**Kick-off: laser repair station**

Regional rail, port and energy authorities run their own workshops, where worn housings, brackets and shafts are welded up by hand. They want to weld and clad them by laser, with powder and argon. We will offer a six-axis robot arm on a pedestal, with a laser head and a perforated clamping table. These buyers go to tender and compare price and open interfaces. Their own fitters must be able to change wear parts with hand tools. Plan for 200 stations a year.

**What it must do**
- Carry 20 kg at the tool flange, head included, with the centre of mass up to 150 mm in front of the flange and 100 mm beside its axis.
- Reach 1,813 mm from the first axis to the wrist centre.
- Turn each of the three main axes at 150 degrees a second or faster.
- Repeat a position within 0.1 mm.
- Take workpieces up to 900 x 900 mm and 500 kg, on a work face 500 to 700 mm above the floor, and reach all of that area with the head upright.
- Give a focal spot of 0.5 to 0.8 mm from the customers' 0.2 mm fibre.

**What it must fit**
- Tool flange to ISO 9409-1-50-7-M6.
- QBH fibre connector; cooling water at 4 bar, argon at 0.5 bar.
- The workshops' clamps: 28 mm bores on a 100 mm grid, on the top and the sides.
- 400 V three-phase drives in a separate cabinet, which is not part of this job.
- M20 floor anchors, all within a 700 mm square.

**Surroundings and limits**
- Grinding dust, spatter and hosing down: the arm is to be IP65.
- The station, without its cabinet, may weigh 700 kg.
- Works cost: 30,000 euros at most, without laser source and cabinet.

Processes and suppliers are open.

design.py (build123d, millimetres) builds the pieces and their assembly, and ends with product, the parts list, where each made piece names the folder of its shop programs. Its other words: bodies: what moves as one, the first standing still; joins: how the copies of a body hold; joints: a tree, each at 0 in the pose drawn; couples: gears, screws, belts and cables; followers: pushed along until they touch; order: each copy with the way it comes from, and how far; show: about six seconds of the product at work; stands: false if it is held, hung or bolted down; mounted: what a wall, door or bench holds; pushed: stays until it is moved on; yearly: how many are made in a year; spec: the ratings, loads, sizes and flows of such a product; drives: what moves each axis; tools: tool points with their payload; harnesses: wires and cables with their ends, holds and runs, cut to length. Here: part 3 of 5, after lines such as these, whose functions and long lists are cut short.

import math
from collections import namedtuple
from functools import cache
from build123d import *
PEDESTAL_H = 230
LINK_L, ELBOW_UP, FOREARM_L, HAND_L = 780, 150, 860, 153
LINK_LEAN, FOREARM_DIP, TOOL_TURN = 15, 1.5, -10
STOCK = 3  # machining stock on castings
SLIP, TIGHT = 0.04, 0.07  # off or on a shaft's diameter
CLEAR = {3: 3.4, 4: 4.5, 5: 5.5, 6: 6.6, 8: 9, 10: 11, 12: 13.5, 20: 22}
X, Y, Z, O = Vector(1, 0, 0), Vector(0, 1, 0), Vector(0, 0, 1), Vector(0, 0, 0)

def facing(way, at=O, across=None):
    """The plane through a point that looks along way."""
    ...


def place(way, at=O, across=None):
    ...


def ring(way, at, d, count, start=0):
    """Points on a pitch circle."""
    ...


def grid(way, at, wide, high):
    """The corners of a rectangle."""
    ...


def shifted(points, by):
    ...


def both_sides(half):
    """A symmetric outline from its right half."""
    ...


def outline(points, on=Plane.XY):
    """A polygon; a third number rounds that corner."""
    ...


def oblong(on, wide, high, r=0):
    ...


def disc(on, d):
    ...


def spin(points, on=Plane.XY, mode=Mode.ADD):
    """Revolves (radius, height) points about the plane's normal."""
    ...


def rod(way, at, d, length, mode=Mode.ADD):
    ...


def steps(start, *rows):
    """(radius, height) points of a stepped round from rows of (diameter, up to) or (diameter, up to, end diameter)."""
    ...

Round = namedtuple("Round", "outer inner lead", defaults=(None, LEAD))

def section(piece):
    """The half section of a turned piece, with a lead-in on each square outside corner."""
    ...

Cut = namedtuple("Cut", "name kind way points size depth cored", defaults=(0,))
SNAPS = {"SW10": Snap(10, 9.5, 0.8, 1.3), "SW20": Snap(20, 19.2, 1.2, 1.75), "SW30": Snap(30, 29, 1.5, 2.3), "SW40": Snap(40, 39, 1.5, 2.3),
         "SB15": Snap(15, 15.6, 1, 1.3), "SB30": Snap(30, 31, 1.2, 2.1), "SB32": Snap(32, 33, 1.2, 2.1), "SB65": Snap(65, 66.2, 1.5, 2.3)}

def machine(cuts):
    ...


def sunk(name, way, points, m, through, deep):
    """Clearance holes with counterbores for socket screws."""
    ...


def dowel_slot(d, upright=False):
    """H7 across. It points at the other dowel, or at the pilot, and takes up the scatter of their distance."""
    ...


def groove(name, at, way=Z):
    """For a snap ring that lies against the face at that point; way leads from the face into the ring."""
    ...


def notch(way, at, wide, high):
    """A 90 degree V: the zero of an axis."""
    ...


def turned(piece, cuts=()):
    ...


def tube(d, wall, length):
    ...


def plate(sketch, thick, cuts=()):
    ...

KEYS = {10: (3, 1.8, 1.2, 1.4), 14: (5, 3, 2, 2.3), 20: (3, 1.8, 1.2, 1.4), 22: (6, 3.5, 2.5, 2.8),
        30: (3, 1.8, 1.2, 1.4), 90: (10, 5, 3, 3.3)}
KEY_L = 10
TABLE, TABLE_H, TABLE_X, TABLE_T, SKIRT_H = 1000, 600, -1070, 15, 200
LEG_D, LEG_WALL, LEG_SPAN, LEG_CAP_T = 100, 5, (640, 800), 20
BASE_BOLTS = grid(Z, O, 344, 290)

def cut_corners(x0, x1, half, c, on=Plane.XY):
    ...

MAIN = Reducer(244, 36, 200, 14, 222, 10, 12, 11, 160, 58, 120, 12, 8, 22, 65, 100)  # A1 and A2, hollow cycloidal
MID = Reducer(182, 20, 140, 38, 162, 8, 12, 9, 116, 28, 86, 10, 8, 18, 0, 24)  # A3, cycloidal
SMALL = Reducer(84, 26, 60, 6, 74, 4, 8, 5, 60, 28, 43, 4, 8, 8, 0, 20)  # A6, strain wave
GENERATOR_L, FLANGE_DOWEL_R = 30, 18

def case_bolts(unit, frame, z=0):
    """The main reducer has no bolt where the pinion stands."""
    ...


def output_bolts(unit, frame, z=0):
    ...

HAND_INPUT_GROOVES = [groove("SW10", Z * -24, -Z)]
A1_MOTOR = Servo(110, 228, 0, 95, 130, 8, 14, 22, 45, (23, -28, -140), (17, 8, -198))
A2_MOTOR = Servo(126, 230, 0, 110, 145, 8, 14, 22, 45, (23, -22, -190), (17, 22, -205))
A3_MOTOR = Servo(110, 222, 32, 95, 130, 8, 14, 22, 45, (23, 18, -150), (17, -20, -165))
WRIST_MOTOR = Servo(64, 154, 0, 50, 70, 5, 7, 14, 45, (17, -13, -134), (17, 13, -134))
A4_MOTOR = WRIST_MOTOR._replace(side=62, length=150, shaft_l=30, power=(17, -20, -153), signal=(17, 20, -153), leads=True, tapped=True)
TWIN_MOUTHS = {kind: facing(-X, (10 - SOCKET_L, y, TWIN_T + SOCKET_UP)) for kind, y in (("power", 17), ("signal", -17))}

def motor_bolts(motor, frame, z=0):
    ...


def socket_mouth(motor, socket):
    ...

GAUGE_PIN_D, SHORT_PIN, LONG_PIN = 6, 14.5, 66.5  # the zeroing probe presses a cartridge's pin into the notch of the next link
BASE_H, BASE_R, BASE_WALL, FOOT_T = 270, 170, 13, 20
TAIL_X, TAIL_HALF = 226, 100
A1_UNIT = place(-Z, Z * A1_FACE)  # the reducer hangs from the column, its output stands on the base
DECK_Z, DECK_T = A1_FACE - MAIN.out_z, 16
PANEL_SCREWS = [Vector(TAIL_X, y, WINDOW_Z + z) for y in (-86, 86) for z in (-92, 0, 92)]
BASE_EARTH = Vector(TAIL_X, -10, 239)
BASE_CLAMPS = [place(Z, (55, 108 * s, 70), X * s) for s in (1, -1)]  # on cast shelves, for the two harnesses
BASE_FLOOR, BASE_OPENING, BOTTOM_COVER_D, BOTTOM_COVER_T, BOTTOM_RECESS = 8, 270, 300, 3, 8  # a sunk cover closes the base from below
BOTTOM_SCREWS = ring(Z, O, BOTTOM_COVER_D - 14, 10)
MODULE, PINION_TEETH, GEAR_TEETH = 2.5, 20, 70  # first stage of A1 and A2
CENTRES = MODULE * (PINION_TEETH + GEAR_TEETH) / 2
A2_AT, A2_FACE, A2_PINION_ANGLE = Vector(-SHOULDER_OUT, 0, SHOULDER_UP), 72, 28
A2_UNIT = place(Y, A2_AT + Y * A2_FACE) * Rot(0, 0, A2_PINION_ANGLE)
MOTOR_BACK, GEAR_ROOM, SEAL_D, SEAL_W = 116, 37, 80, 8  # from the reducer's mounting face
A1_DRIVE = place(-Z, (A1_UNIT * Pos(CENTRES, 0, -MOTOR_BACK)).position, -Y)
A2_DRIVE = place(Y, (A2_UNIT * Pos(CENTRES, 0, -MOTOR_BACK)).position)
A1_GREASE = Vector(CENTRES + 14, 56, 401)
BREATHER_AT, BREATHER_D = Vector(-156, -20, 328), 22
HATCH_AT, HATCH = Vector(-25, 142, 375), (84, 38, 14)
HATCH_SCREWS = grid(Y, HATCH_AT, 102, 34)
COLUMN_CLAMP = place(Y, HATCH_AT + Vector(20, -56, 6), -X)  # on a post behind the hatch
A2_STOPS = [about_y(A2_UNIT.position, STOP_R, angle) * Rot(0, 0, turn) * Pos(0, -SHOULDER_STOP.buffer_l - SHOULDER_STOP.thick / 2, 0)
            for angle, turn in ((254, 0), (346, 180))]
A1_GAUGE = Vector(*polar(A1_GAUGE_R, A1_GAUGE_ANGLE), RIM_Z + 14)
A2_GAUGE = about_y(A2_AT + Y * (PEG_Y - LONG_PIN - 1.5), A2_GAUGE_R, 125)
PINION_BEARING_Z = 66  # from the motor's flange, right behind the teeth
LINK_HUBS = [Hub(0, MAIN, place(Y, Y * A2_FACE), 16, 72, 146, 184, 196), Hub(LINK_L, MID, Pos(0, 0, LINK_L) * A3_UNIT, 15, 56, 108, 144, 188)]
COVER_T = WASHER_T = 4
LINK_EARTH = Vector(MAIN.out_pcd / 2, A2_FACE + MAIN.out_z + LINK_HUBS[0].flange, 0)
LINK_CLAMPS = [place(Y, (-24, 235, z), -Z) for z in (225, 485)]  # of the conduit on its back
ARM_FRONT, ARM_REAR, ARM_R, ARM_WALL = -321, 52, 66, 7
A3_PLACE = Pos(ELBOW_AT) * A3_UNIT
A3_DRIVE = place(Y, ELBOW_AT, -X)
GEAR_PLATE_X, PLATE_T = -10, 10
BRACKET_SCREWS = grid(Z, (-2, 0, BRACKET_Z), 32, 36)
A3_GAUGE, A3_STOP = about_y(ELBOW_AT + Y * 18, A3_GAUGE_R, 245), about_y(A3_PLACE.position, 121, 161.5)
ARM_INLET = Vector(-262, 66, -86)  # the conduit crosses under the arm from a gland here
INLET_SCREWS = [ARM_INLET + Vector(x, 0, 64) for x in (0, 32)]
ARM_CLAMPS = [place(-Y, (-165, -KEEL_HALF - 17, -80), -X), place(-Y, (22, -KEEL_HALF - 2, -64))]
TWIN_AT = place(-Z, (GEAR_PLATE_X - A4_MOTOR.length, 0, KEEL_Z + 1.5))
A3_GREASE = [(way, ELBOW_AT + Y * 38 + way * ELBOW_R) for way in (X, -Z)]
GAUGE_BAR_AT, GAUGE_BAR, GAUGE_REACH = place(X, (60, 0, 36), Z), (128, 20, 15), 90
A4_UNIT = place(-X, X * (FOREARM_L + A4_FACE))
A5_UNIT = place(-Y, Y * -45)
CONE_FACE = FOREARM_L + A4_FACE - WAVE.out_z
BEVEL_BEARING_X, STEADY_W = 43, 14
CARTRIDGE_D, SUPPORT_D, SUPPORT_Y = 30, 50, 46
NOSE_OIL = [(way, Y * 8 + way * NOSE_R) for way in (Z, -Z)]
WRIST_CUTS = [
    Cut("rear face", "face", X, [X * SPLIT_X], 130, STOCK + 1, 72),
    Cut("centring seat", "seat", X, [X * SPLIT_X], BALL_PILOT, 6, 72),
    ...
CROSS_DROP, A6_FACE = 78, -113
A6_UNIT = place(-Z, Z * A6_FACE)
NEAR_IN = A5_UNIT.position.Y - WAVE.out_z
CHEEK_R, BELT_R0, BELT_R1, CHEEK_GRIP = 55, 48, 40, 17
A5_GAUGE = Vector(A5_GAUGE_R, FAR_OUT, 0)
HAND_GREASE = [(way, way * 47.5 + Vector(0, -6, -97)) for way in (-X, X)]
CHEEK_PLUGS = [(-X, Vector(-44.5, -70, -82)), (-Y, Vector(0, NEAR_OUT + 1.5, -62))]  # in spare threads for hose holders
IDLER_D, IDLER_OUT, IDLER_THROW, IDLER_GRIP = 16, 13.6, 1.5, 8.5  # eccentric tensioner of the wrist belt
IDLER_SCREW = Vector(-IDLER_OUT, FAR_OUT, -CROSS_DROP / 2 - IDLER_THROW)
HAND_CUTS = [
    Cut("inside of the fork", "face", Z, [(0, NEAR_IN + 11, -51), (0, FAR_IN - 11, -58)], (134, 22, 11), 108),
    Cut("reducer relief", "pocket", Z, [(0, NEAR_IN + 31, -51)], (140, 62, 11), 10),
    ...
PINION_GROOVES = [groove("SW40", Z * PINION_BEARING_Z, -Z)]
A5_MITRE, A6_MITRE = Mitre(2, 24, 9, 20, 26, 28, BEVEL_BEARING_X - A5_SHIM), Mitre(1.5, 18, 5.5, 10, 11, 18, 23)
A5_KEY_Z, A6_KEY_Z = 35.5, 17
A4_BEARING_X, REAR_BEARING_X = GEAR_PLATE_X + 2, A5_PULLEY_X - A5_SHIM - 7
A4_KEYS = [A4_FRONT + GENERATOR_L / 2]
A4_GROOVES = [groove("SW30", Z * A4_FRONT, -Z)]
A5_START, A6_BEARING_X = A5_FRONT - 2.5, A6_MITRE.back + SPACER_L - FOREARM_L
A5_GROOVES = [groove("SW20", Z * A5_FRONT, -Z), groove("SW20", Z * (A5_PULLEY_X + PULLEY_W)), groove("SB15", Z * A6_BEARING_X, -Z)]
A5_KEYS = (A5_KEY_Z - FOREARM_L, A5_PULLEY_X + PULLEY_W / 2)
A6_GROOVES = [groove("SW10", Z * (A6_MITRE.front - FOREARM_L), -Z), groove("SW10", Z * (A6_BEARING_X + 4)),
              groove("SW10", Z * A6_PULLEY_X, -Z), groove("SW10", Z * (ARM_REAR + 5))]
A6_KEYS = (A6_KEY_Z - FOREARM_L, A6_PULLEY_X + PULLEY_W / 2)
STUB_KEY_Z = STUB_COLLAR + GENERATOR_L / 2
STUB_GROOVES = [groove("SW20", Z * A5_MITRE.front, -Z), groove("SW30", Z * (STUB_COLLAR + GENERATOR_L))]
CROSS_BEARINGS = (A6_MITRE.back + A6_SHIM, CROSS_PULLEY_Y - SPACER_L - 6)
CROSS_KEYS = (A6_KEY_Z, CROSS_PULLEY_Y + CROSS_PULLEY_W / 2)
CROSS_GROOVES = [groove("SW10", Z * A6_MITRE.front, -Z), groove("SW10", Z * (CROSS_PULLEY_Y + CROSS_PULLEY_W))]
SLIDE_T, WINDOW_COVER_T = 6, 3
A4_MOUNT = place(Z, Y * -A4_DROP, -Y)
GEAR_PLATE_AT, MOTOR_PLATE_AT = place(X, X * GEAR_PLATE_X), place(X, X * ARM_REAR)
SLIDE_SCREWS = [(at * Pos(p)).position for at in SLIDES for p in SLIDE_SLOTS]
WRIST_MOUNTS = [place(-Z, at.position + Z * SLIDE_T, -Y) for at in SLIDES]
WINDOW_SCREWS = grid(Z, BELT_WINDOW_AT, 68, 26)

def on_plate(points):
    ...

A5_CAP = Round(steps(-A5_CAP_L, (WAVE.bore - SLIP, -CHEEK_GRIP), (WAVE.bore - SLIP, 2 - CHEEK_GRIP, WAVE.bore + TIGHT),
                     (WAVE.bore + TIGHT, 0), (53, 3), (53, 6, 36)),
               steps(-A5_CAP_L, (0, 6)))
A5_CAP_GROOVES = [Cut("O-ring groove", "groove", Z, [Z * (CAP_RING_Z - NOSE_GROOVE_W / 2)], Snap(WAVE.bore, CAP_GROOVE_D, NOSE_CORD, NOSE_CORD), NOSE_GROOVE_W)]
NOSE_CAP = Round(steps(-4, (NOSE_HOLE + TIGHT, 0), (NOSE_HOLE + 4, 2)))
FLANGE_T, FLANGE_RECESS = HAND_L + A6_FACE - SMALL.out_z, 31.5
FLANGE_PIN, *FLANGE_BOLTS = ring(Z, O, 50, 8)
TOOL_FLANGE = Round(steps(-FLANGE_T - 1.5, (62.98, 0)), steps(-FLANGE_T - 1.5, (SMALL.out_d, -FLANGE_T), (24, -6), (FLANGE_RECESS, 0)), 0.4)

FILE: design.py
TOOL_FLANGE_CUTS = [Cut("tool threads", "tap through", Z, FLANGE_BOLTS, 6, FLANGE_T),
                    Cut("pin hole", "ream through", Z, [FLANGE_PIN], 6, FLANGE_T),
                    *sunk("output bolts", Z, output_bolts(SMALL, Pos(0, 0, -SMALL.out_z)), 4, FLANGE_T, 6),
                    Cut("dowel slot", "slot", -Z, [(FLANGE_DOWEL_R, 0, -FLANGE_T)], dowel_slot(4), 4.5), notch(X, (31.5, 0, 3 - FLANGE_T), 0.8, 8)]
PANEL_T, HATCH_T = 4, 3
POWER_SOCKET, DATA_SOCKET = Vector(0, 126, 0), Vector(-45, 85, 0)
BOARD_AT, BOARD, BOARD_T, STANDOFF_L = Vector(0, 188, 0), (140, 72), 1.6, 10
BOARD_HOLES = grid(Z, O, BOARD[0] - 10, BOARD[1] - 10)
POWER_SCREWS, MODULE_PITCH = grid(Z, POWER_SOCKET, 130, 32), 14.7  # bulkhead housing of size 24 B, with a module for each motor
MODULE_SIZE, MODULE_BACK, MODULE_CATCH = (13.4, 30), -12, 12
PANEL_CUTS = [Cut("socket threads", "tap through", -Z, POWER_SCREWS, 4, PANEL_T),
              Cut("data socket thread", "tap through", -Z, [DATA_SOCKET], 25, PANEL_T),
              Cut("standoff threads", "tap through", -Z, shifted(BOARD_HOLES, BOARD_AT), 3, PANEL_T)]
GLAND_M, CONDUIT_D = 40, 31  # corrugated conduit NW 23
BARRIER_Z, BARRIER_L, CORES_D = 8, 14, 14  # compound fills the shoulder's gland and the gaps between the cores, which are drawn as one bundle
COVER_LAP = 10
SHOULDER_COVER_CUTS = [Cut("lap", "pocket", Z, [(COVER_LAP / 2 - 9, 0, COVER_T)], (18, LINK_HUBS[0].cover + 24, 9), COVER_T / 2)]
BREATHER_WALL, BREATHER_RUN, BREATHER_BEND, BREATHER_DROP = 3, 82, 33, 22


def make_a5_cap():
    return turned(A5_CAP, A5_CAP_GROOVES)


def make_nose_cap():
    return turned(NOSE_CAP)


def make_tool_flange():
    return turned(TOOL_FLANGE, TOOL_FLANGE_CUTS)


def screw_holes(points, m, thick):
    return Cut("screw holes", "hole", -Z, points, CLEAR[m], thick)


def link_cover(hub):
    with BuildSketch() as sketch:
        Circle(hub.cover / 2)
        with PolarLocations(hub.cover / 2 - 9, 6):
            Circle(CLEAR[5] / 2, mode=Mode.SUBTRACT)
    return sketch.sketch


def make_shoulder_cover():
    """Two of these, one turned over, close round the harness with a half lap."""
    with BuildSketch() as sketch:
        add(link_cover(LINK_HUBS[0]))
        Circle(GLAND_M / 2 + 0.25, mode=Mode.SUBTRACT)
        split(bisect_by=Plane.YZ.offset(0.5 - COVER_LAP / 2))
    return plate(sketch.sketch, COVER_T, SHOULDER_COVER_CUTS)


def make_elbow_cover():
    return plate(link_cover(LINK_HUBS[1]), COVER_T)


def make_conduit_bracket():
    holes = [facing(Y, ARM_INLET).to_local_coords(p) for p in INLET_SCREWS]
    return plate(outline([(-30, 30, 28), (-30, -14, 20), (-10, -73, 8), (42, -73, 8), (30, 30, 28)]), COVER_T,
                 [Cut("gland hole", "hole", -Z, [O], GLAND_M + 0.5, COVER_T), screw_holes(holes, 6, COVER_T)])


def bolt_ring(hub, cuts=()):
    """Steel between the heads of the output bolts and the link's aluminium."""
    unit, wide = hub.unit, hub.opening - 4.6 - hub.unit.out_pcd
    return plate(disc(Plane.XY, unit.out_pcd + wide), WASHER_T,
                 [Cut("bore", "hole", -Z, [O], unit.out_pcd - wide - 6, WASHER_T), screw_holes(output_bolts(unit, Pos(), -unit.out_z), unit.out_m, WASHER_T), *cuts])


def make_shoulder_bolt_ring():
    return bolt_ring(LINK_HUBS[0], [screw_holes([X * LINK_EARTH.X], 6, WASHER_T)])


def make_elbow_bolt_ring():
    return bolt_ring(LINK_HUBS[1])


def make_bottom_cover():
    return plate(disc(Plane.XY, BOTTOM_COVER_D), BOTTOM_COVER_T, [screw_holes(BOTTOM_SCREWS, 4, BOTTOM_COVER_T)])


def make_hatch():
    holes = [facing(Y, HATCH_AT).to_local_coords(p) for p in HATCH_SCREWS]
    return plate(oblong(Plane.XY, 118, 58, 12), HATCH_T, [screw_holes(holes, 5, HATCH_T)])


def make_connector_panel():
    with BuildPart() as part:
        extrude(outline(both_sides([(TAIL_HALF, 24, 6), (TAIL_HALF, BASE_H - 30, 6), (TAIL_HALF - 34, BASE_H - 4, 6)])), PANEL_T, dir=Z)
        extrude(oblong(facing(Z, POWER_SOCKET), 112, 36, 3), PANEL_T, mode=Mode.SUBTRACT)
        machine([screw_holes(on_plate(PANEL_SCREWS), 5, PANEL_T), screw_holes(on_plate([BASE_EARTH]), 6, PANEL_T), *PANEL_CUTS])
    return part.part


def make_resolver_board():
    return plate(oblong(Plane.XY, *BOARD), BOARD_T, [Cut("holes", "hole", -Z, BOARD_HOLES, 3.2, BOARD_T)])


def make_breather_pipe():
    run, r = BREATHER_RUN, BREATHER_BEND
    with BuildPart() as part:
        with BuildLine() as path:
            FilletPolyline((0, 0, 0), (run + r, 0, 0), (run + r, 0, -r - BREATHER_DROP), radius=r)
        with BuildSketch(Plane.YZ):
            Circle(BREATHER_D / 2)
            Circle(BREATHER_D / 2 - BREATHER_WALL, mode=Mode.SUBTRACT)
        sweep(path=path.line)
    return part.part


# ---------------------------------------------------------------- standard parts
@cache
def make_screw(m, length):
    """ISO 4762."""
    head, key = {3: (5.5, 2.5), 4: (7, 3), 5: (8.5, 4), 6: (10, 5), 8: (13, 6), 10: (16, 8), 12: (18, 10), 20: (30, 17)}[m]
    with BuildPart() as part:
        spin([(0, -length), (m / 2 - 0.6, -length), (m / 2, 0.6 - length), (m / 2, 0), (head / 2, 0), (head / 2, 0.9 * m), (head / 2 - 0.09 * m, m), (0, m)])
        with BuildSketch(Plane.XY.offset(m)):
            RegularPolygon(key / 2, 6, major_radius=False)
        extrude(amount=-0.55 * m, mode=Mode.SUBTRACT)
    return part.part


@cache
def make_pin(d, length):
    """ISO 2338, and threaded rod."""
    return turned(Round(steps(min(length, 0), (d, max(length, 0))), lead=0.6))


@cache
def make_inner_ring(bore, wide, wall, race=0):
    land = bore + 2 * wall
    rows = [(land, wide / 4 - 0.02), (land - 2 * race, 0.75 * wide + 0.02)] if race else []
    return turned(Round(steps(0, *rows, (land, wide)), steps(0, (bore, wide)), 0.1))


@cache
def make_outer_ring(bore, d, wide, wall, race=0):
    """With its balls, and seals if it has them."""
    land = bore + 2 * wall + 0.04
    rows = [(land, wide / 4), (land - 2 * race, 0.75 * wide)] if race else []
    return turned(Round(steps(0, (d, wide)), steps(0, (d - 2 * wall, 0.3), *rows, (land, wide - 0.3), (d - 2 * wall, wide)), 0.25))


@cache
def make_snap_ring(snap):
    edge = snap.groove + math.copysign(2 * snap.high, snap.d - snap.groove)
    with BuildPart() as part:
        spin(steps(0, (snap.groove, snap.thick), (edge, 0)))
        extrude(oblong(facing(Z, X * (-snap.d / 2)), 4 * snap.high, snap.d / 10), snap.thick, mode=Mode.SUBTRACT)
    return part.part


def make_key():
    return plate(oblong(Plane.XY, 3, KEY_L, 1.5), 3)


def make_o_ring(bore, cord):
    with BuildPart() as part:
        Torus((bore + cord) / 2, cord / 2)
    return part.part


def make_lip_seal():
    return turned(Round(steps(0, (SEAL_D, SEAL_W)), steps(0, (MAIN.bore + 2, 2, MAIN.bore - 0.3), (MAIN.bore - 0.3, 4, MAIN.bore + 3), (SEAL_D - 5, SEAL_W))))


def make_oil_seal(shaft, d, wide):
    """Its open side looks along z, toward the oil."""
    return turned(Round(steps(0, (d, wide)), steps(0, (shaft + 1, wide / 3, shaft - 0.2), (shaft - 0.2, 2 * wide / 3, shaft + 1), (d - 1.6, wide)), 0.2))


def hexagon(flats, start, end):
    with BuildSketch(Plane.XY.offset(start)) as sketch:
        RegularPolygon(flats / 2, 6, major_radius=False)
    extrude(sketch.sketch, end - start)


def make_fitting(m, stub, flats, nut, d, top, bore=0):
    """A threaded stub under a hexagon and a round nose: glands, plugs, sockets, hose fittings."""
    with BuildPart() as part:
        spin(section(Round(steps(-stub, (m, 0), (d, top)))))
        hexagon(flats, 0, nut)
        if bore:
            Hole(bore / 2)
    return part.part


def divisible(piece):
    """It opens along one side and snaps shut round the harness; its hinge and catch are left out"""
    with BuildPart() as part:
        add(piece)
        Box(GLAND_M, 0.1, 2 * GLAND_M, align=(Align.MIN, Align.CENTER, Align.CENTER), mode=Mode.SUBTRACT)
    return part.part

def make_barrier_gland():
    """One of two halves. Their insert grips the cores and dams the compound; the conduit ends in their mouth."""
    with BuildPart() as part:
        add(make_fitting(GLAND_M, 11, 46, 6, 44, BARRIER_Z + 2 * BARRIER_L, CORES_D))
        rod(Z, Z * BARRIER_Z, CONDUIT_D, 2 * BARRIER_L, Mode.SUBTRACT)
        split(bisect_by=Plane.XZ)
    return part.part


def make_standoff():
    with BuildPart() as part:
        hexagon(5.5, 0, STANDOFF_L)
        rod(-Z, O, 3, PANEL_T)
        rod(-Z, Z * STANDOFF_L, 3, 7, Mode.SUBTRACT)
    return part.part


def make_grub_screw(m, length):
    """ISO 4026, and DIN 906 plugs."""
    with BuildPart() as part:
        add(make_pin(m, -length))
        with BuildSketch():
            RegularPolygon(m / 4, 6, major_radius=False)
        extrude(amount=-length / 2, mode=Mode.SUBTRACT)
    return part.part


def make_buffer(d, length, m=8, stud=10):
    return turned(Round(steps(-stud, (m, 0), (d, length)), lead=0.8))


def make_zeroing_cartridge(pin):
    with BuildPart() as part:
        add(make_fitting(8, 8, 11, 3, 10, 9))
        spin([(0, -pin), (0.3, -pin), (GAUGE_PIN_D / 2 - 0.1, 4 - pin), (GAUGE_PIN_D / 2 - 0.1, 0), (0, 0)])
    return part.part


def make_grommet(d, bore, ribs=0.6):
    """Its ribs, which stand larger than the hole, are drawn as one face"""
    return turned(Round(steps(-6, (d - 0.4, -4.5, d + ribs), (d + ribs, 0), (d + 6, 3)), steps(-6, (bore, 3))))


def make_nut(m, flats, high):
    with BuildPart() as part:
        hexagon(flats, 0, high)
        Hole(m / 2)
    return part.part


CLAMP_D, CLIP_D, CLAMP_FOOT = 19, 13, 4


def clamp_eye(d):
    return Vector(0, -d / 2 - 8, d / 2 + 3)


def make_cable_clamp(d):
    eye = clamp_eye(d)
    with BuildPart() as part:
        extrude(oblong(facing(Z, Y * (eye.Y / 2 + 3)), 14, 6 - eye.Y, 2), CLAMP_FOOT)
        extrude(disc(facing(X, eye), d + 5), 7, both=True)
        extrude(disc(facing(X, eye), d), 7, both=True, mode=Mode.SUBTRACT)
        machine([screw_holes([O], 5, CLAMP_FOOT)])
    return part.part


def make_power_socket():
    with BuildPart() as part:
        extrude(oblong(Plane.XY, 140, 43, 4), 4)
        extrude(oblong(Plane.XY, 120, 42, 5), 28)
        extrude(oblong(Plane.XY, 110, 35, 3), -PANEL_T)
        extrude(oblong(Plane.XY.offset(MODULE_CATCH), 106, 35, 3), 28, mode=Mode.SUBTRACT)
        with BuildSketch(Plane.XY.offset(-PANEL_T)):
            with GridLocations(MODULE_PITCH, 1, 6, 1):
                Rectangle(MODULE_SIZE[0] + 0.1, MODULE_SIZE[1] + 0.1)
        extrude(amount=28, mode=Mode.SUBTRACT)
        machine([screw_holes(shifted(POWER_SCREWS, -POWER_SOCKET), 4, 4)])
    return part.part


def make_crimp_module():
    """Two latches catch it in the power socket's frame."""
    half = MODULE_SIZE[1] / 2
    with BuildPart() as part:
        extrude(outline(both_sides([(half + 1.5, MODULE_BACK), (half + 1.5, -PANEL_T), (half, -PANEL_T), (half, MODULE_CATCH + 0.1), (half + 0.6, MODULE_CATCH + 0.1),
                                    (half - 0.3, MODULE_CATCH + 4), (half - 1.2, MODULE_CATCH + 4), (half - 1.2, -2), (half - 2.4, -2), (half - 2.4, 24)]), Plane.YZ),
                MODULE_SIZE[0] / 2, both=True)
    return part.part


# ---------------------------------------------------------------- hose bracket over the elbow
BRACKET_T, BRACKET_W, BRACKET_H, BRACKET_X, BRACKET_FOOT, BRACKET_SHELF = 4, 140, 121, 33, 60, 86
BRACKET_HOLES = [*[(p.X - BRACKET_X, p.Y) for p in BRACKET_SCREWS], (-30, -52), (-30, 52)]
SHELF_HOLES = [(x, y) for x in (20, 72) for y in (-42, 42)]
BRACKET_CORNER = 14


def make_elbow_bracket():
    t, h = BRACKET_T, BRACKET_H
    with BuildPart() as part:
        extrude(outline([(-BRACKET_FOOT, 0), (t, 0, 2 * t), (t, h - t, t), (BRACKET_SHELF, h - t), (BRACKET_SHELF, h),
                         (0, h, 2 * t), (0, t, t), (-BRACKET_FOOT, t)], Plane.XZ), BRACKET_W / 2, both=True)
        ends = part.edges().filter_by(Axis.Z).group_by(Axis.X)
        fillet(ends[0] + ends[-1], BRACKET_CORNER)
        machine([screw_holes([(*p, 0) for p in BRACKET_HOLES] + [(*p, h - t) for p in SHELF_HOLES], 6, t)])
    return part.part


def make_bracket_rib():
    return plate(outline([(6, 0), (50, 0), (50, 4), (4, 100), (0, 100), (0, 6)]), BRACKET_T)


# ---------------------------------------------------------------- tool: the origin is the flange's face, the head hangs at -x
ADAPTER_T, ADAPTER_END, ADAPTER_RIB_T = 14, -140, 12
HEAD_PLATE_T, HEAD_PLATE_Z, HEAD_PLATE_EDGE = 18, (-76, 22), 2.5
UPRIGHT_T, UPRIGHT_W, UPRIGHT_Z, TAB_L, TAB_ANGLE = 3, 138, (-70, 415), 80, 30
HEAD_PLATE_X = ADAPTER_END - HEAD_PLATE_T
HEAD_BACK = HEAD_PLATE_X - UPRIGHT_T
UPRIGHT_WINDOWS, UPRIGHT_WINDOW_W = [(30, 117), (139, 185), (220, 274), (296, 363)], 110
UPRIGHT_FLANGE = [(26, UPRIGHT_Z[0]), (30, UPRIGHT_Z[0] + 14), (30, 22), (22, 68), (22, UPRIGHT_Z[1] - 10)]  # width, z
UPRIGHT_SCREWS = [(HEAD_PLATE_X + 11, z) for z in (8, -46)]
HEAD_SCREWS = grid(X, (HEAD_BACK, 0, -45), 76, 30)
PLATE_SCREWS = [*[Vector(ADAPTER_END, y, -ADAPTER_T / 2) for y in (-36, -12, 12, 36)], Vector(ADAPTER_END, 0, -55)]
RIB_SCREWS = [X * -54, X * -84]
ADAPTER_CUTS = [Cut("centring seat", "seat", Z, [O], FLANGE_RECESS, 4),
                Cut("flange bolt holes", "hole", Z, FLANGE_BOLTS, CLEAR[6], ADAPTER_T),
                Cut("pin hole", "ream", Z, [FLANGE_PIN], 6, 8),
                *sunk("rib screws", Z, RIB_SCREWS, 6, ADAPTER_T, 7),
                Cut("head plate threads", "tap", -X, PLATE_SCREWS[:4], 6, 16)]
ADAPTER_RIB_AT = place(-Y, Y * (ADAPTER_RIB_T / 2))
ADAPTER_RIB_CUTS = [Cut("adapter threads", "tap", Y, [(p.X, -ADAPTER_T, ADAPTER_RIB_T / 2) for p in RIB_SCREWS], 6, 11),
                    Cut("head plate thread", "tap", -X, [(ADAPTER_END, PLATE_SCREWS[4].Z, ADAPTER_RIB_T / 2)], 6, 16)]
HEAD_PLATE_AT, HEAD_PLATE_W = place(X, X * HEAD_PLATE_X), UPRIGHT_W - 2 * UPRIGHT_T
HEAD_PLATE_CUTS = [*sunk("adapter screws", -Z, on_plate(PLATE_SCREWS), 6, HEAD_PLATE_T, 7),
                   screw_holes(on_plate(HEAD_SCREWS), 6, HEAD_PLATE_T),
                   *[Cut("upright threads", "tap", X * s, [(s * HEAD_PLATE_W / 2, z, x - HEAD_PLATE_X) for x, z in UPRIGHT_SCREWS], 5, 11) for s in (-1, 1)]]
TOOL_SPIGOT = Round(steps(-4, (FLANGE_RECESS - SLIP, 5.8)), steps(-4, (20, 5.8)))
TAB_AT = Pos(HEAD_BACK, 0, UPRIGHT_Z[1]) * Rot(0, -TAB_ANGLE, 0)
RING_ALONG, RING_UP, RING_D, RING_BORE, RING_W = 54, 41, 78, 60, 32
RING_AT, RING_SCREW_SPAN = Pos(RING_ALONG, -6, 0) * Rot(0, 0, -30), 54
RING_SCREWS = [(RING_AT * Pos(0, s * RING_SCREW_SPAN / 2, 0)).position for s in (-1, 1)]
SLEEVE_END = RING_W / 2 + 3  # a barb of 0.4 snaps behind the ring
HOSE_SLEEVE = Round(steps(-40, (66, -28), (63, -RING_W / 2), (RING_BORE - 0.2, RING_W / 2 + 0.2), (RING_BORE + 0.8, SLEEVE_END, RING_BORE - 0.6)),
                    steps(-40, (48, -10), (48, 0, 57), (57, SLEEVE_END)), 0.3)


def make_adapter():
    return plate(outline([(ADAPTER_END, -50), (26, -50), (42, -32), (42, 32), (26, 50), (ADAPTER_END, 50)]), -ADAPTER_T, ADAPTER_CUTS)


def make_adapter_rib():
    return plate(outline([(ADAPTER_END, HEAD_PLATE_Z[0] + 2), (ADAPTER_END + 12, HEAD_PLATE_Z[0] + 2), (-38, -26), (-38, -ADAPTER_T), (ADAPTER_END, -ADAPTER_T)]),
                 ADAPTER_RIB_T, ADAPTER_RIB_CUTS)


def make_head_plate():
    low, high = HEAD_PLATE_Z
    with BuildPart() as part:
        extrude(oblong(facing(Z, Y * ((low + high) / 2)), HEAD_PLATE_W, high - low), HEAD_PLATE_T)
        chamfer(part.faces().sort_by(Axis.Z)[0].edges(), HEAD_PLATE_EDGE)
        machine(HEAD_PLATE_CUTS)
    return part.part


def make_tool_spigot():
    return turned(TOOL_SPIGOT)


def make_upright():
    """A folded channel with windows; its tab carries the ring for the fibre and hoses."""
    t, x, half, (low, high) = UPRIGHT_T, HEAD_BACK, UPRIGHT_W / 2, UPRIGHT_Z
    tip, under = ((TAB_AT * Pos(TAB_L, 0, z)).position for z in (0, -t))
    knee, neck = high - t * math.tan(math.radians(45 - TAB_ANGLE / 2)), UPRIGHT_FLANGE[-1][1]
    with BuildPart() as part:
        extrude(outline([(x, half, 2 * t), (x, -half, 2 * t), (x + 40, -half), (x + 40, t - half), (x + t, t - half, t),
                         (x + t, half - t, t), (x + 40, half - t), (x + 40, half)], Plane.XY.offset(low)), neck - low, dir=Z)
        extrude(outline([(x - 1, low), *[(x + w, z) for w, z in UPRIGHT_FLANGE], (x - 1, neck)], Plane.XZ), half + 1, both=True, mode=Mode.INTERSECT)
        extrude(outline([(x, neck), (x + t, neck), (x + t, knee, t), (under.X, under.Z), (tip.X, tip.Z), (x, high, 2 * t)], Plane.XZ), half - 2 * t - 1, both=True)
        for z0, z1 in UPRIGHT_WINDOWS:
            extrude(oblong(facing(X, (x, 0, (z0 + z1) / 2)), UPRIGHT_WINDOW_W, z1 - z0, 3), t, mode=Mode.SUBTRACT)
        machine([Cut("head screws", "hole", -X, HEAD_SCREWS, CLEAR[6], t),
                 Cut("side screws", "hole", Y, [(u, half, z) for u, z in UPRIGHT_SCREWS], CLEAR[5], UPRIGHT_W),
                 Cut("ring screws", "hole", Plane(TAB_AT).z_dir, [(TAB_AT * Pos(p)).position for p in RING_SCREWS], CLEAR[6], t)])
    return part.part


HOSE_RING_CUTS = [Cut("sleeve seat", "seat", Z, [Z * RING_W], RING_BORE, RING_W),
                  Cut("foot threads", "tap", -Y, [(s * RING_SCREW_SPAN / 2, -RING_UP, RING_W / 2) for s in (-1, 1)], 6, 15)]


def make_hose_ring():
    with BuildSketch() as sketch:
        Circle(RING_D / 2)
        with Locations((0, -RING_UP)):
            Rectangle(RING_D - 8, RING_UP, align=(Align.CENTER, Align.MIN))
        with Locations((0, RING_D / 2)):  # knuckle
            Circle(6)
        fillet([v for v in sketch.vertices() if abs(v.Y) > 1 and abs(math.hypot(v.X, v.Y) - RING_D / 2) < 0.01], 11)
    return plate(sketch.sketch, RING_W, HOSE_RING_CUTS)


def make_hose_sleeve():
    return turned(HOSE_SLEEVE)


# ---------------------------------------------------------------- laser head: the origin lies on the nozzle's axis, in the mirror block's top
# The beam comes down through the collimator, is folded twice, and leaves through the focusing lens and the cover glass.
BLOCK_X, BLOCK_H, MIRROR_REACH, FOLD, BEAM_D = 76, 86, 60, 36, 26
HEAD_AT = Pos(HEAD_BACK - BLOCK_X / 2, 0, 2)
FOCUS_H, SOCKET_PLATE_T, BLOCK_EDGE = 72, 14, 4
MIRROR_D, MIRROR_PCD, MIRROR_FLANGE = 32, 54, 3
MIRRORS = [(-Y, Vector(0, -MIRROR_REACH, -BLOCK_H / 2)), (Y, Vector(0, FOLD + MIRROR_REACH, -BLOCK_H / 2))]
SOCKET_SCREWS, FOCUS_SCREWS = grid(Z, Y * FOLD, 56, 66), grid(Z, Z * -BLOCK_H, 56, 56)
FOCUS_Z = -BLOCK_H - FOCUS_H
FEED_T, FEED_ANGLE, FOCUS_POINT, FOCAL_L = 20, 36, -354, 200
FEED_AT = Pos(0, 0, FOCUS_POINT) * Rot(-FEED_ANGLE, 0, 0)
# The lance's holder turns and slides on its trunnion in the bracket's slit eye, and the lance slides in the holder:
# the jet is aimed 3 mm to either side of the beam, and along it by 7 mm a degree
HOLDER_AT, TRUNNION_D, FEED_X = FEED_AT * place(X, Z * 240, Z), 14, FEED_T / 2 + 3
FEED_SCREWS, FEED_PINS = ([Vector(FEED_X + FEED_T / 2, y, -BLOCK_H) for y in row] for row in ((56, 74), (47, 88)))
MIRROR_PINS = [Vector(-26, 32, 0), Vector(26, -28, 0)]  # two dowels locate and clock each mirror within 0.5 mrad, one way round only
LENS_D, LENS_T, GLASS_T, GLASS_SEAL = 30, 5, 2, 1.2  # O-rings of 1.5 press each lens on its snap ring and the cover glass on the nozzle
COLLIMATOR_L, RECEIVER_L, COLLIMATING_LENS_Z, COLLIMATING_F = 34, 50, -10, 60
FIBRE_IN = COLLIMATOR_L + RECEIVER_L - COLLIMATING_LENS_Z - LENS_T / 2 - COLLIMATING_F  # the fibre ends in the focus of the collimating lens
BAYONET_DEEP, BAYONET_PIN, BAYONET_SPAN, RECEIVER_PILOT = 16, 3, 21, 34.5
FOCUSING_LENS_Z = FOCUS_Z - FOCUS_POINT - FOCAL_L - LENS_T / 2
MIRROR_PORTS = [Vector(s * 10, 0, MIRROR_FLANGE) for s in (-1, 1)]
MIRROR_CUTS = [Cut("water ports", "tap", Z, MIRROR_PORTS, 6, 6)]
WATER_PORTS = [Vector(s * 20, -BLOCK_X / 2, -BLOCK_H - 36) for s in (-1, 1)]
WATER_PLUG = Vector(-BLOCK_X / 2, 19, -BLOCK_H - 36)
MIRROR_BLOCK_CUTS = [
    Cut("beam way in", "pocket", Z, [Y * FOLD], BEAM_D, BLOCK_H / 2),
    Cut("socket plate threads", "tap", Z, SOCKET_SCREWS, 5, 10),
    Cut("accessory threads", "tap", Z, grid(Z, Y * -29, 46, 24), 4, 6),
    Cut("beam way out", "pocket", -Z, [Z * -BLOCK_H], BEAM_D, BLOCK_H / 2),
    Cut("focus block and feed threads", "tap", -Z, FOCUS_SCREWS + FEED_SCREWS, 5, 12),
    Cut("feed pin holes", "ream", -Z, FEED_PINS, 4, 5),
    *[cut for way, at in MIRRORS for cut in (Cut("mirror bore", "pocket", way, [at], MIRROR_D + 0.5, MIRROR_REACH + FOLD / 2 + 0.5),
                                             Cut("mirror pin holes", "ream", way, [(place(way, at) * Pos(p)).position for p in MIRROR_PINS], 4, 7),
                                             Cut("mirror threads", "tap", way, ring(way, at, MIRROR_PCD, 4), 4, 9))],
    Cut("mounting threads", "tap", X, shifted(HEAD_SCREWS, -HEAD_AT.position), 6, 11)]
# Set screws lock the threads of the collimator and of the fibre receiver.
SET_SCREW_L = 8
COLLIMATOR_LOCK, RECEIVER_LOCK = Vector(0, FOLD - 18 - SET_SCREW_L, SOCKET_PLATE_T / 2), Vector(-18 - SET_SCREW_L, 0, COLLIMATOR_L - 6)
COLLIMATOR_CUTS = [Cut("lock thread", "tap through", -X, [RECEIVER_LOCK], 4, SET_SCREW_L + 1)]
SOCKET_PLATE_CUTS = [Cut("collimator thread", "tap through", Z, [(0, FOLD, SOCKET_PLATE_T)], 36, SOCKET_PLATE_T),
                     Cut("way to the lock", "sink", -Y, [COLLIMATOR_LOCK - Y * 18], 5, 18), Cut("lock thread", "tap", -Y, [COLLIMATOR_LOCK], 4, SET_SCREW_L + 2),
                     *sunk("screws", Z, shifted(SOCKET_SCREWS, Z * SOCKET_PLATE_T), 5, SOCKET_PLATE_T, 6)]
FOCUS_BLOCK_CUTS = [Cut("beam way", "pocket", -Z, [Z * FOCUS_Z], BEAM_D, FOCUS_H),
                    Cut("barrel thread", "tap", -Z, [Z * FOCUS_Z], 36, 15),
                    *sunk("screws", -Z, shifted(FOCUS_SCREWS, -Z * FOCUS_H), 5, FOCUS_H, 22),
                    Cut("water ways", "blind", -Y, WATER_PORTS, 5, 60),
                    Cut("water ports", "tap", -Y, WATER_PORTS, 6, 6),
                    Cut("water cross way", "blind", -X, [WATER_PLUG], 5, 61),
                    Cut("water plug thread", "tap", -X, [WATER_PLUG], 6, 6),
                    Cut("side panel", "pocket", -X, [(-BLOCK_X / 2, -9, -BLOCK_H - 30)], (36, 40, 4), 1),
                    *[Cut("seam", "notch", way, [way * (BLOCK_X / 2) + Z * z], (BLOCK_X, 1.2, 0.6), 0.6) for way in (-X, -Y, X, Y) for z in (-BLOCK_H - 7, FOCUS_Z + 13)]]
COLLIMATOR = Round(steps(-13, (36, -3), (33.6, 0), (60, 10), (60, 16, 50), (50, COLLIMATOR_L)),
                   steps(-13, (LENS_D + 0.1, COLLIMATING_LENS_Z + LENS_T + GLASS_SEAL), (BEAM_D, COLLIMATOR_L - 15), (RECEIVER_PILOT, COLLIMATOR_L - 11), (36, COLLIMATOR_L)))
COLLIMATOR_GROOVES, BARREL_GROOVES = ([groove("SB30", Z * z, -Z)] for z in (COLLIMATING_LENS_Z, FOCUSING_LENS_Z))
BARREL_L, NUT_L = 122, 24
BARREL = Round(steps(-12, (36, -3), (33.6, 0), (70, 10), (70, 16, 52), (52, 48), (60, 66), (52, 88), (55, 94), (52, BARREL_L - 13), (45.6, BARREL_L - 10), (48, BARREL_L)),
               steps(-12, (LENS_D + 0.1, FOCUSING_LENS_Z + LENS_T + GLASS_SEAL), (25, BARREL_L - GLASS_T - GLASS_SEAL), (LENS_D + 0.1, BARREL_L)))
BARREL_CUTS = [Cut("grip flutes", "pocket", Z, ring(Z, Z * 66, 74, 12), 17, 18.5)]
NOZZLE_NUT = Round(steps(-11, (56, NUT_L - 11)), steps(-11, (48, 0), (46.5, 4), (42.2, NUT_L - 11)))
# Four set screws in the nut shift the nozzle by 0.75 mm each way, to centre its tip on the beam
NOZZLE_NECK = 39
CENTRING_SCREWS = [(way, way * (NOZZLE_NECK / 2 + SET_SCREW_L) + Z * 8.5) for way in ring(Z, O, 2, 4, 45)]
NOZZLE_NUT_CUTS = [Cut("centring thread", "tap through", way, [at + way * 0.5], 4, 7.5) for way, at in CENTRING_SCREWS]
NUT_FLUTES = [Cut("grip flutes", "pocket", -Z, ring(Z, Z * -11, 60.5, 24), 6, 16)]
NOZZLE = Round(steps(0, (45, 4), (NOZZLE_NECK, 14), (42, 24), (42, 38, 26), (26, 52, 20)), steps(0, (24, 30, 12), (8.5, 37), (10, 52)))
GAS_PORTS = [(way, way * 20 + Z * 18.5) for way in (X, -X)]
NOZZLE_CUTS = [cut for way, at in GAS_PORTS for cut in (Cut("gas port seat", "face", way, [at], 10, 3), Cut("gas port", "tap through", way, [at], 5, 13))]
NOZZLE_TIP = Round(steps(-13, (10, -3), (7.6, 0), (17, 3), (17, 12, 7)), steps(-13, (4, 12)), 0.3)
LANCE = Round(steps(168, (10, 176, 12), (12, 270)), steps(168, (6, 270)), 0.2)
FEED_TUBE_D, FEED_TUBE_WALL, FEED_TUBE_SPAN = 8, 2, (38, 188)  # stout enough for a knock of 30 N
LANCE_CUTS = [Cut("socket of the feed tube", "blind", -Z, [Z * 168], FEED_TUBE_D + 0.1, FEED_TUBE_SPAN[1] - 168)]
HOLDER_L, HOLDER_HALF = 48, 12
LANCE_HOLDER = Round(steps(-FEED_T / 2, (HOLDER_L, FEED_T / 2), (TRUNNION_D - SLIP, FEED_X + FEED_T + 3)))
HOLDER_FLATS = [Cut("flat", "face", way, [way * HOLDER_HALF], (HOLDER_L + 14, FEED_T + 14, 11), HOLDER_L / 2 - HOLDER_HALF) for way in (Y, -Y)]
HOLDER_CUTS = [Cut("lance bore", "hole", X, [X * (HOLDER_L / 2)], 12.1, HOLDER_L), Cut("clamp thread", "tap through", -Z, [Z * (-FEED_T / 2)], 4, 4.5)]
FEED_EYE, EYE_DROP, EYE_SLIT, FEED_FOOT = Vector(HOLDER_AT.position.Y, HOLDER_AT.position.Z, 0), 22, 1.5, 10
FEED_BRACKET_AT, EYE_SCREW = place(X, X * FEED_X), FEED_EYE + Vector(HOLDER_HALF, -14, FEED_T / 2)
FEED_BRACKET_CUTS = [Cut("eye", "ream through", Z, [FEED_EYE + Z * FEED_T], TRUNNION_D, FEED_T),
                     Cut("seat", "face", Y, [(69, -BLOCK_H, FEED_T / 2)], (80, FEED_T + 14, 11), STOCK),
                     Cut("screw holes", "hole", Y, shifted(on_plate(FEED_SCREWS), Z * (FEED_T / 2)), CLEAR[5], FEED_FOOT),
                     Cut("pin slot", "slot", Y, shifted(on_plate(FEED_PINS[:1]), Z * (FEED_T / 2)), dowel_slot(4), 6),
                     Cut("pin hole", "ream", Y, shifted(on_plate(FEED_PINS[1:]), Z * (FEED_T / 2)), 4, 6),
                     Cut("clamp screw hole", "hole", X, [EYE_SCREW], CLEAR[5], HOLDER_HALF),
                     Cut("clamp thread", "tap through", X, [EYE_SCREW - X * HOLDER_HALF], 5, HOLDER_HALF),
                     Cut("slit", "slit", X, [FEED_EYE + Vector(EYE_SLIT / 2, -EYE_DROP / 2, FEED_T / 2)], (EYE_DROP, FEED_T, 0), EYE_SLIT)]


def head_block(y, wide, z, high, cuts):
    return plate(cut_corners(-BLOCK_X / 2, BLOCK_X / 2, wide / 2, BLOCK_EDGE, facing(Z, (0, y, z))), high, cuts)


def make_mirror_block():
    return head_block(FOLD / 2, FOLD + 2 * MIRROR_REACH, -BLOCK_H, BLOCK_H, MIRROR_BLOCK_CUTS)


def make_socket_plate():
    return head_block(FOLD, 88, 0, SOCKET_PLATE_T, SOCKET_PLATE_CUTS)


def make_focus_block():
    return head_block(0, BLOCK_X, FOCUS_Z, FOCUS_H, FOCUS_BLOCK_CUTS)


def make_collimator():
    return turned(COLLIMATOR, COLLIMATOR_GROOVES + COLLIMATOR_CUTS)


def make_barrel():
    return turned(BARREL, BARREL_GROOVES + BARREL_CUTS)


def make_nozzle_nut():
    return turned(NOZZLE_NUT, NUT_FLUTES + NOZZLE_NUT_CUTS)


def make_nozzle():
    return turned(NOZZLE, NOZZLE_CUTS)


def make_nozzle_tip():
    return turned(NOZZLE_TIP)


def make_lance():
    return turned(LANCE, LANCE_CUTS)


def make_feed_tube():
    return tube(FEED_TUBE_D, FEED_TUBE_WALL, FEED_TUBE_SPAN[1] - FEED_TUBE_SPAN[0])


def feed_outline(stock=0):
    y, z, _ = FEED_EYE
    under, inner, outer = -BLOCK_H - FEED_FOOT, y - HOLDER_HALF, y + HOLDER_HALF
    return outline([(42, stock - BLOCK_H), (42, under), (84, under, 9), (inner, z + 6, 9), (inner, z - EYE_DROP, 3), (outer, z - EYE_DROP, 3),
                    (outer, z + 8, 9), (96, -BLOCK_H - 1), (96, stock - BLOCK_H)])


def make_feed_bracket():
    return plate(feed_outline(), FEED_T, FEED_BRACKET_CUTS)


def make_lance_holder():
    return turned(LANCE_HOLDER, HOLDER_FLATS + HOLDER_CUTS)


def make_mirror():
    """A copper mirror at 45 degrees on its flanged mount; water runs behind its face."""
    deep, (first, second) = MIRROR_REACH - 8, MIRROR_PINS
    with BuildPart() as part:
        rod(-Z, O, MIRROR_D, MIRROR_REACH + MIRROR_D / 2 - 1)
        split(bisect_by=Plane((0, 0, -MIRROR_REACH), z_dir=(0, 1, 1)), keep=Keep.TOP)
        extrude(oblong(Plane.XY, BLOCK_X - 2 * BLOCK_EDGE, BLOCK_H - 6, 3), MIRROR_FLANGE)
        machine([screw_holes(ring(Z, O, MIRROR_PCD, 4), 4, MIRROR_FLANGE), Cut("pin hole", "ream through", -Z, [first], 4, MIRROR_FLANGE),
                 Cut("water ways", "blind", Z, MIRROR_PORTS, 5, deep + 6), *MIRROR_CUTS])
        extrude(oblong(facing(Z, second, second - first), *dowel_slot(4)), MIRROR_FLANGE, mode=Mode.SUBTRACT)
        rod(X, (MIRROR_PORTS[0].X, 0, -deep), 4.5, 2 * MIRROR_PORTS[1].X, Mode.SUBTRACT)
    return part.part


def make_fibre_receiver():
    """QBH: a bayonet under a locking ring, centred by a pilot. The contacts under its cover close the laser's interlock loop, which runs in the fibre's cable."""
    lock = RECEIVER_L - BAYONET_DEEP
    with BuildPart() as part:
        spin(section(Round(steps(-14.5, (RECEIVER_PILOT - SLIP, -10), (36, 0), (44, 22), (48, 42), (40, RECEIVER_L)),
                           steps(-14.5, (BEAM_D, 10), (16, lock - BAYONET_PIN / 2), (BAYONET_SPAN + 1, lock + BAYONET_PIN / 2), (16, RECEIVER_L)))))
        extrude(oblong(facing(-X, (-18, 0, 11.5)), 20, 19, 3), 13)
        machine([Cut("ways of the pins", "pocket", Z, [Z * RECEIVER_L], (BAYONET_PIN + 0.4, BAYONET_SPAN + 0.6, 0), BAYONET_DEEP),
                 Cut("grip flutes", "pocket", Z, ring(Z, Z * 42, 51, 16), 5, 20)])
    return part.part


def make_fibre_plug():
    with BuildPart() as part:
        spin(section(Round(steps(-FIBRE_IN, (16 - SLIP, 0), (22, 136)))))
        extrude(disc(facing(X, Z * -BAYONET_DEEP), BAYONET_PIN), BAYONET_SPAN / 2, both=True)
    return part.part


# ---------------------------------------------------------------- where the links stand
BASE = Pos(0, 0, PEDESTAL_H)
LINK = BASE * Pos(A2_AT) * Rot(0, LINK_LEAN, 0)
ARM = LINK * Pos(0, 0, LINK_L) * Rot(0, -LINK_LEAN - FOREARM_DIP, 0) * Pos(0, 0, ELBOW_UP)
WRIST = ARM * Pos(-FOREARM_L, 0, 0)
TOOL = WRIST * Pos(0, 0, -HAND_L) * Rot(0, 0, TOOL_TURN)
HEAD = TOOL * HEAD_AT
NOZZLE_AT = HEAD * place(-Z, Z * (FOCUS_Z - BARREL_L))
COLLIMATOR_AT, BARREL_AT = HEAD * Pos(0, FOLD, SOCKET_PLATE_T), HEAD * place(-Z, Z * FOCUS_Z)
HEAD_SET_SCREWS = [*[NOZZLE_AT * place(way, at, Z) for way, at in CENTRING_SCREWS], HEAD * place(-Y, COLLIMATOR_LOCK), COLLIMATOR_AT * place(-X, RECEIVER_LOCK)]
MIRRORS_AT = [HEAD * place(*mirror) for mirror in MIRRORS]
LENSES = [COLLIMATOR_AT * Pos(0, 0, COLLIMATING_LENS_Z), BARREL_AT * Pos(0, 0, FOCUSING_LENS_Z)]
TABLE_AT = Pos(TABLE_X, 0, 0)
LEGS = grid(Z, X * TABLE_X, *LEG_SPAN)

A1, A2, A3, A4, A5, A6 = BASE * A1_UNIT, BASE * A2_UNIT, ARM * A3_PLACE, WRIST * A4_UNIT, WRIST * A5_UNIT, WRIST * A6_UNIT
A2_OUT, A3_OUT = (LINK * hub.frame for hub in LINK_HUBS)
FLANGE = TOOL * place(-Z)
A6_OUT = FLANGE * Pos(0, 0, -FLANGE_T - SMALL.out_z)
M1, M2, M3, M4 = BASE * A1_DRIVE, BASE * A2_DRIVE, ARM * A3_DRIVE, ARM * GEAR_PLATE_AT * A4_MOUNT
M5, M6 = (ARM * MOTOR_PLATE_AT * mount for mount in WRIST_MOUNTS)
MOTORS = {1: (M1, A1_MOTOR), 2: (M2, A2_MOTOR), 3: (M3, A3_MOTOR), 4: (M4, A4_MOTOR), 5: (M5, WRIST_MOTOR), 6: (M6, WRIST_MOTOR)}
PANEL = BASE * place(X, X * TAIL_X)
BOARD_PLACE = PANEL * place(-Z, BOARD_AT - Z * STANDOFF_L, -X)
CABLE_CLAMPS = [BASE * at for at in (*BASE_CLAMPS, COLUMN_CLAMP)]
*CONDUIT_CLAMPS, CABLE_CLIP = [*[LINK * at for at in LINK_CLAMPS], *[ARM * at for at in ARM_CLAMPS]]
COVERS = [LINK * place(Y, (0, hub.seat, hub.z)) for hub in LINK_HUBS]
GLAND_SEATS = [COVERS[0], ARM * place(Y, ARM_INLET)]
GLANDS = [at * Pos(0, 0, COVER_T) for at in GLAND_SEATS]
BREATHER = BASE * Pos(BREATHER_AT + X * 16) * Rot(0, 0, 180)

# Each pair of gears stands with a tooth of one in a gap of the other.
PINIONS = [unit * Pos(CENTRES, 0, -MOTOR_BACK) * Rot(0, 0, 180 / PINION_TEETH) for unit in (A1, A2)]
SHAFTS = ARM * place(X, O, -Y)
APEX = SHAFTS * Pos(0, 0, -FOREARM_L)
STUB = WRIST * place(-Y) * Rot(0, 0, 180 / A5_MITRE.teeth)
CROSS = [WRIST * place(Y) * Rot(0, 0, 180 / A6_MITRE.teeth), WRIST * place(Y, Z * -CROSS_DROP, -Z)]
KEY_PLACES = [frame * place(X, (d / 2 - KEYS[d][1], 0, z)) for frame, d, spots in (
    (SHAFTS, 30, A4_KEYS), (SHAFTS, 20, A5_KEYS), (SHAFTS, 10, A6_KEYS), (STUB, 20, [A5_KEY_Z]), (STUB, 30, [STUB_KEY_Z]),
    (CROSS[0], 10, CROSS_KEYS), (CROSS[1], 10, CROSS_KEYS)) for z in spots]
# Ball bearings: bore, outside, width, wall of a ring, places. The 6908s are open and run in the gears' grease; the others are sealed.
BEARINGS = {6700: (10, 15, 4, 0.7, [SHAFTS * Pos(0, 0, A6_BEARING_X)]),
            6800: (10, 19, 5, 1.45, [SHAFTS * Pos(0, 0, ARM_REAR)]),
            6900: (10, 22, 6, 1.9, [frame * Pos(0, 0, y) for frame in CROSS for y in CROSS_BEARINGS]),
            6804: (20, 32, 7, 1.9, [APEX * Pos(0, 0, BEVEL_BEARING_X), SHAFTS * Pos(0, 0, REAR_BEARING_X)]),
            6806: (30, 42, 7, 1.9, [SHAFTS * Pos(0, 0, A4_BEARING_X)]),
            6908: (40, 62, 12, 3, [at * Pos(0, 0, PINION_BEARING_Z) for at in PINIONS]),
            6810: (50, 65, 7, 2.3, [CROSS[0] * Pos(0, 0, SUPPORT_Y)])}
RACES = {6806: 0.5, 6908: 1}  # depth of the ball track, which alone holds these floating outer rings
CARTRIDGES = [WRIST * place(Y, Z * z) for z in (0, -CROSS_DROP)]
GROOVED = [*[(at, PINION_GROOVES) for at in PINIONS], (SHAFTS, A4_GROOVES + A5_GROOVES + A6_GROOVES), (STUB, STUB_GROOVES),
           *[(at, CROSS_GROOVES) for at in CROSS], (A6, HAND_INPUT_GROOVES), (WRIST, WRIST_CUTS + HAND_CUTS),
           (COLLIMATOR_AT, COLLIMATOR_GROOVES), (BARREL_AT, BARREL_GROOVES)]

SNAP_RINGS = {name: [frame * place(cut.way, cut.points[0]) for frame, cuts in GROOVED for cut in cuts if cut.name == name] for name in SNAPS}
STEADY = WRIST * place(-X, X * CONE_FACE)
A5_CAP_AT = WRIST * place(-Y, Y * (NEAR_IN - CHEEK_GRIP))
IDLER = WRIST * place(Y, IDLER_SCREW + Z * IDLER_THROW, -Z)
SHAFT_ENDS = {k: frame * Pos(0, 0, motor.shaft_l + 1) for k, (frame, motor) in MOTORS.items()}
# On each earth stud: toothed washer, the stud's collar, cable lug, toothed washer, nut.
TOOTHED_T, COLLAR_T, LUG_T = 0.7, 4, 1
EARTH_STUDS = [BASE * place(X, BASE_EARTH + X * (PANEL_T + TOOTHED_T)), LINK * place(Y, LINK_EARTH + Y * (WASHER_T + TOOTHED_T))]
GREASE_PLUGS = [BASE * place(Y, A1_GREASE - Y), *[ARM * place(way, at - way) for way, at in A3_GREASE]]
WRIST_PLUGS = [WRIST * place(way, at - way) for way, at in NOSE_OIL + HAND_GREASE + CHEEK_PLUGS]
NECK = ARM * place(-X, X * ARM_FRONT)
BAR = NECK * GAUGE_BAR_AT
SHORT_GAUGES = [BASE * Pos(A1_GAUGE), BAR * Pos(GAUGE_REACH, 0, GAUGE_BAR[2]), WRIST * place(Y, A5_GAUGE)]
LONG_GAUGES = [at * place(-Z) for at in (BASE * A2_GAUGE, ARM * A3_GAUGE)]
STOP_BLOCKS, ELBOW_STOP_BLOCK = [BASE * at for at in A2_STOPS], ARM * A3_STOP


def plug_place(axis, kind):
    frame, motor = MOTORS[axis]
    return ARM * TWIN_AT * Location(TWIN_MOUTHS[kind]) if motor.leads else frame * Location(socket_mouth(motor, getattr(motor, kind)))


LARGE_PLUGS = [(1, "power"), (2, "power"), (3, "power")]
SMALL_PLUGS = [(1, "signal"), (2, "signal"), (3, "signal"), (5, "power"), (5, "signal"), (6, "power"), (6, "signal"), (4, "power"), (4, "signal")]
DATA_PLUG = PANEL * Pos(DATA_SOCKET + Z * (PANEL_T + 14))
MODULES = [PANEL * Pos(POWER_SOCKET + Vector(MODULE_PITCH * (3.5 - k), 0, PANEL_T)) for k in range(1, 7)]


def heads(frame, way, points, lift=0):
    return [frame * place(way, Vector(p) + way * lift) for p in points]


def case_heads(unit, *frames):
    return [at for frame in frames for at in heads(frame, Z, case_bolts(unit, Pos()), unit.thick - unit.sink)]


def output_heads(unit, frame, grip):
    return heads(frame, Z, output_bolts(unit, Pos()), grip)


def motor_heads(*axes):
    return [at for frame, motor in map(MOTORS.get, axes) for at in heads(frame, -Z, motor_bolts(motor, Pos()), motor.flange)]


WASHERS = heads(M4, Z, motor_bolts(A4_MOTOR, Pos()), PLATE_T) + heads(ARM * MOTOR_PLATE_AT, Z, SLIDE_SCREWS, SLIDE_T)
# ISO 4762 screws: thread, length, places. They are of class 12.9; in metal they go in with medium threadlocker.
SCREWS = {
    "Base bolt": (20, 40, heads(BASE, Z, BASE_BOLTS, FOOT_T - 2)),
    "Main case bolt": (10, 40, case_heads(MAIN, A1, A2)),
    "Main output bolt": (12, 35, output_heads(MAIN, A1, DECK_T) + output_heads(MAIN, A2_OUT, LINK_HUBS[0].flange + WASHER_T)),
    "Elbow case bolt": (8, 25, case_heads(MID, A3)),
    "Elbow output bolt": (10, 35, output_heads(MID, A3_OUT, LINK_HUBS[1].flange + WASHER_T)),
    "Main motor screw": (8, 25, motor_heads(1, 2, 3)),
    "A4 motor screw": (5, 20, [at * Pos(0, 0, 1) for at in WASHERS[:4]]),
    "Wrist motor screw": (5, 12, motor_heads(5, 6)),
    "Slide screw": (5, 16, [at * Pos(0, 0, 1) for at in WASHERS[4:]]),
    "Window screw": (4, 10, heads(ARM * MOTOR_PLATE_AT, Z, WINDOW_SCREWS, WINDOW_COVER_T)),
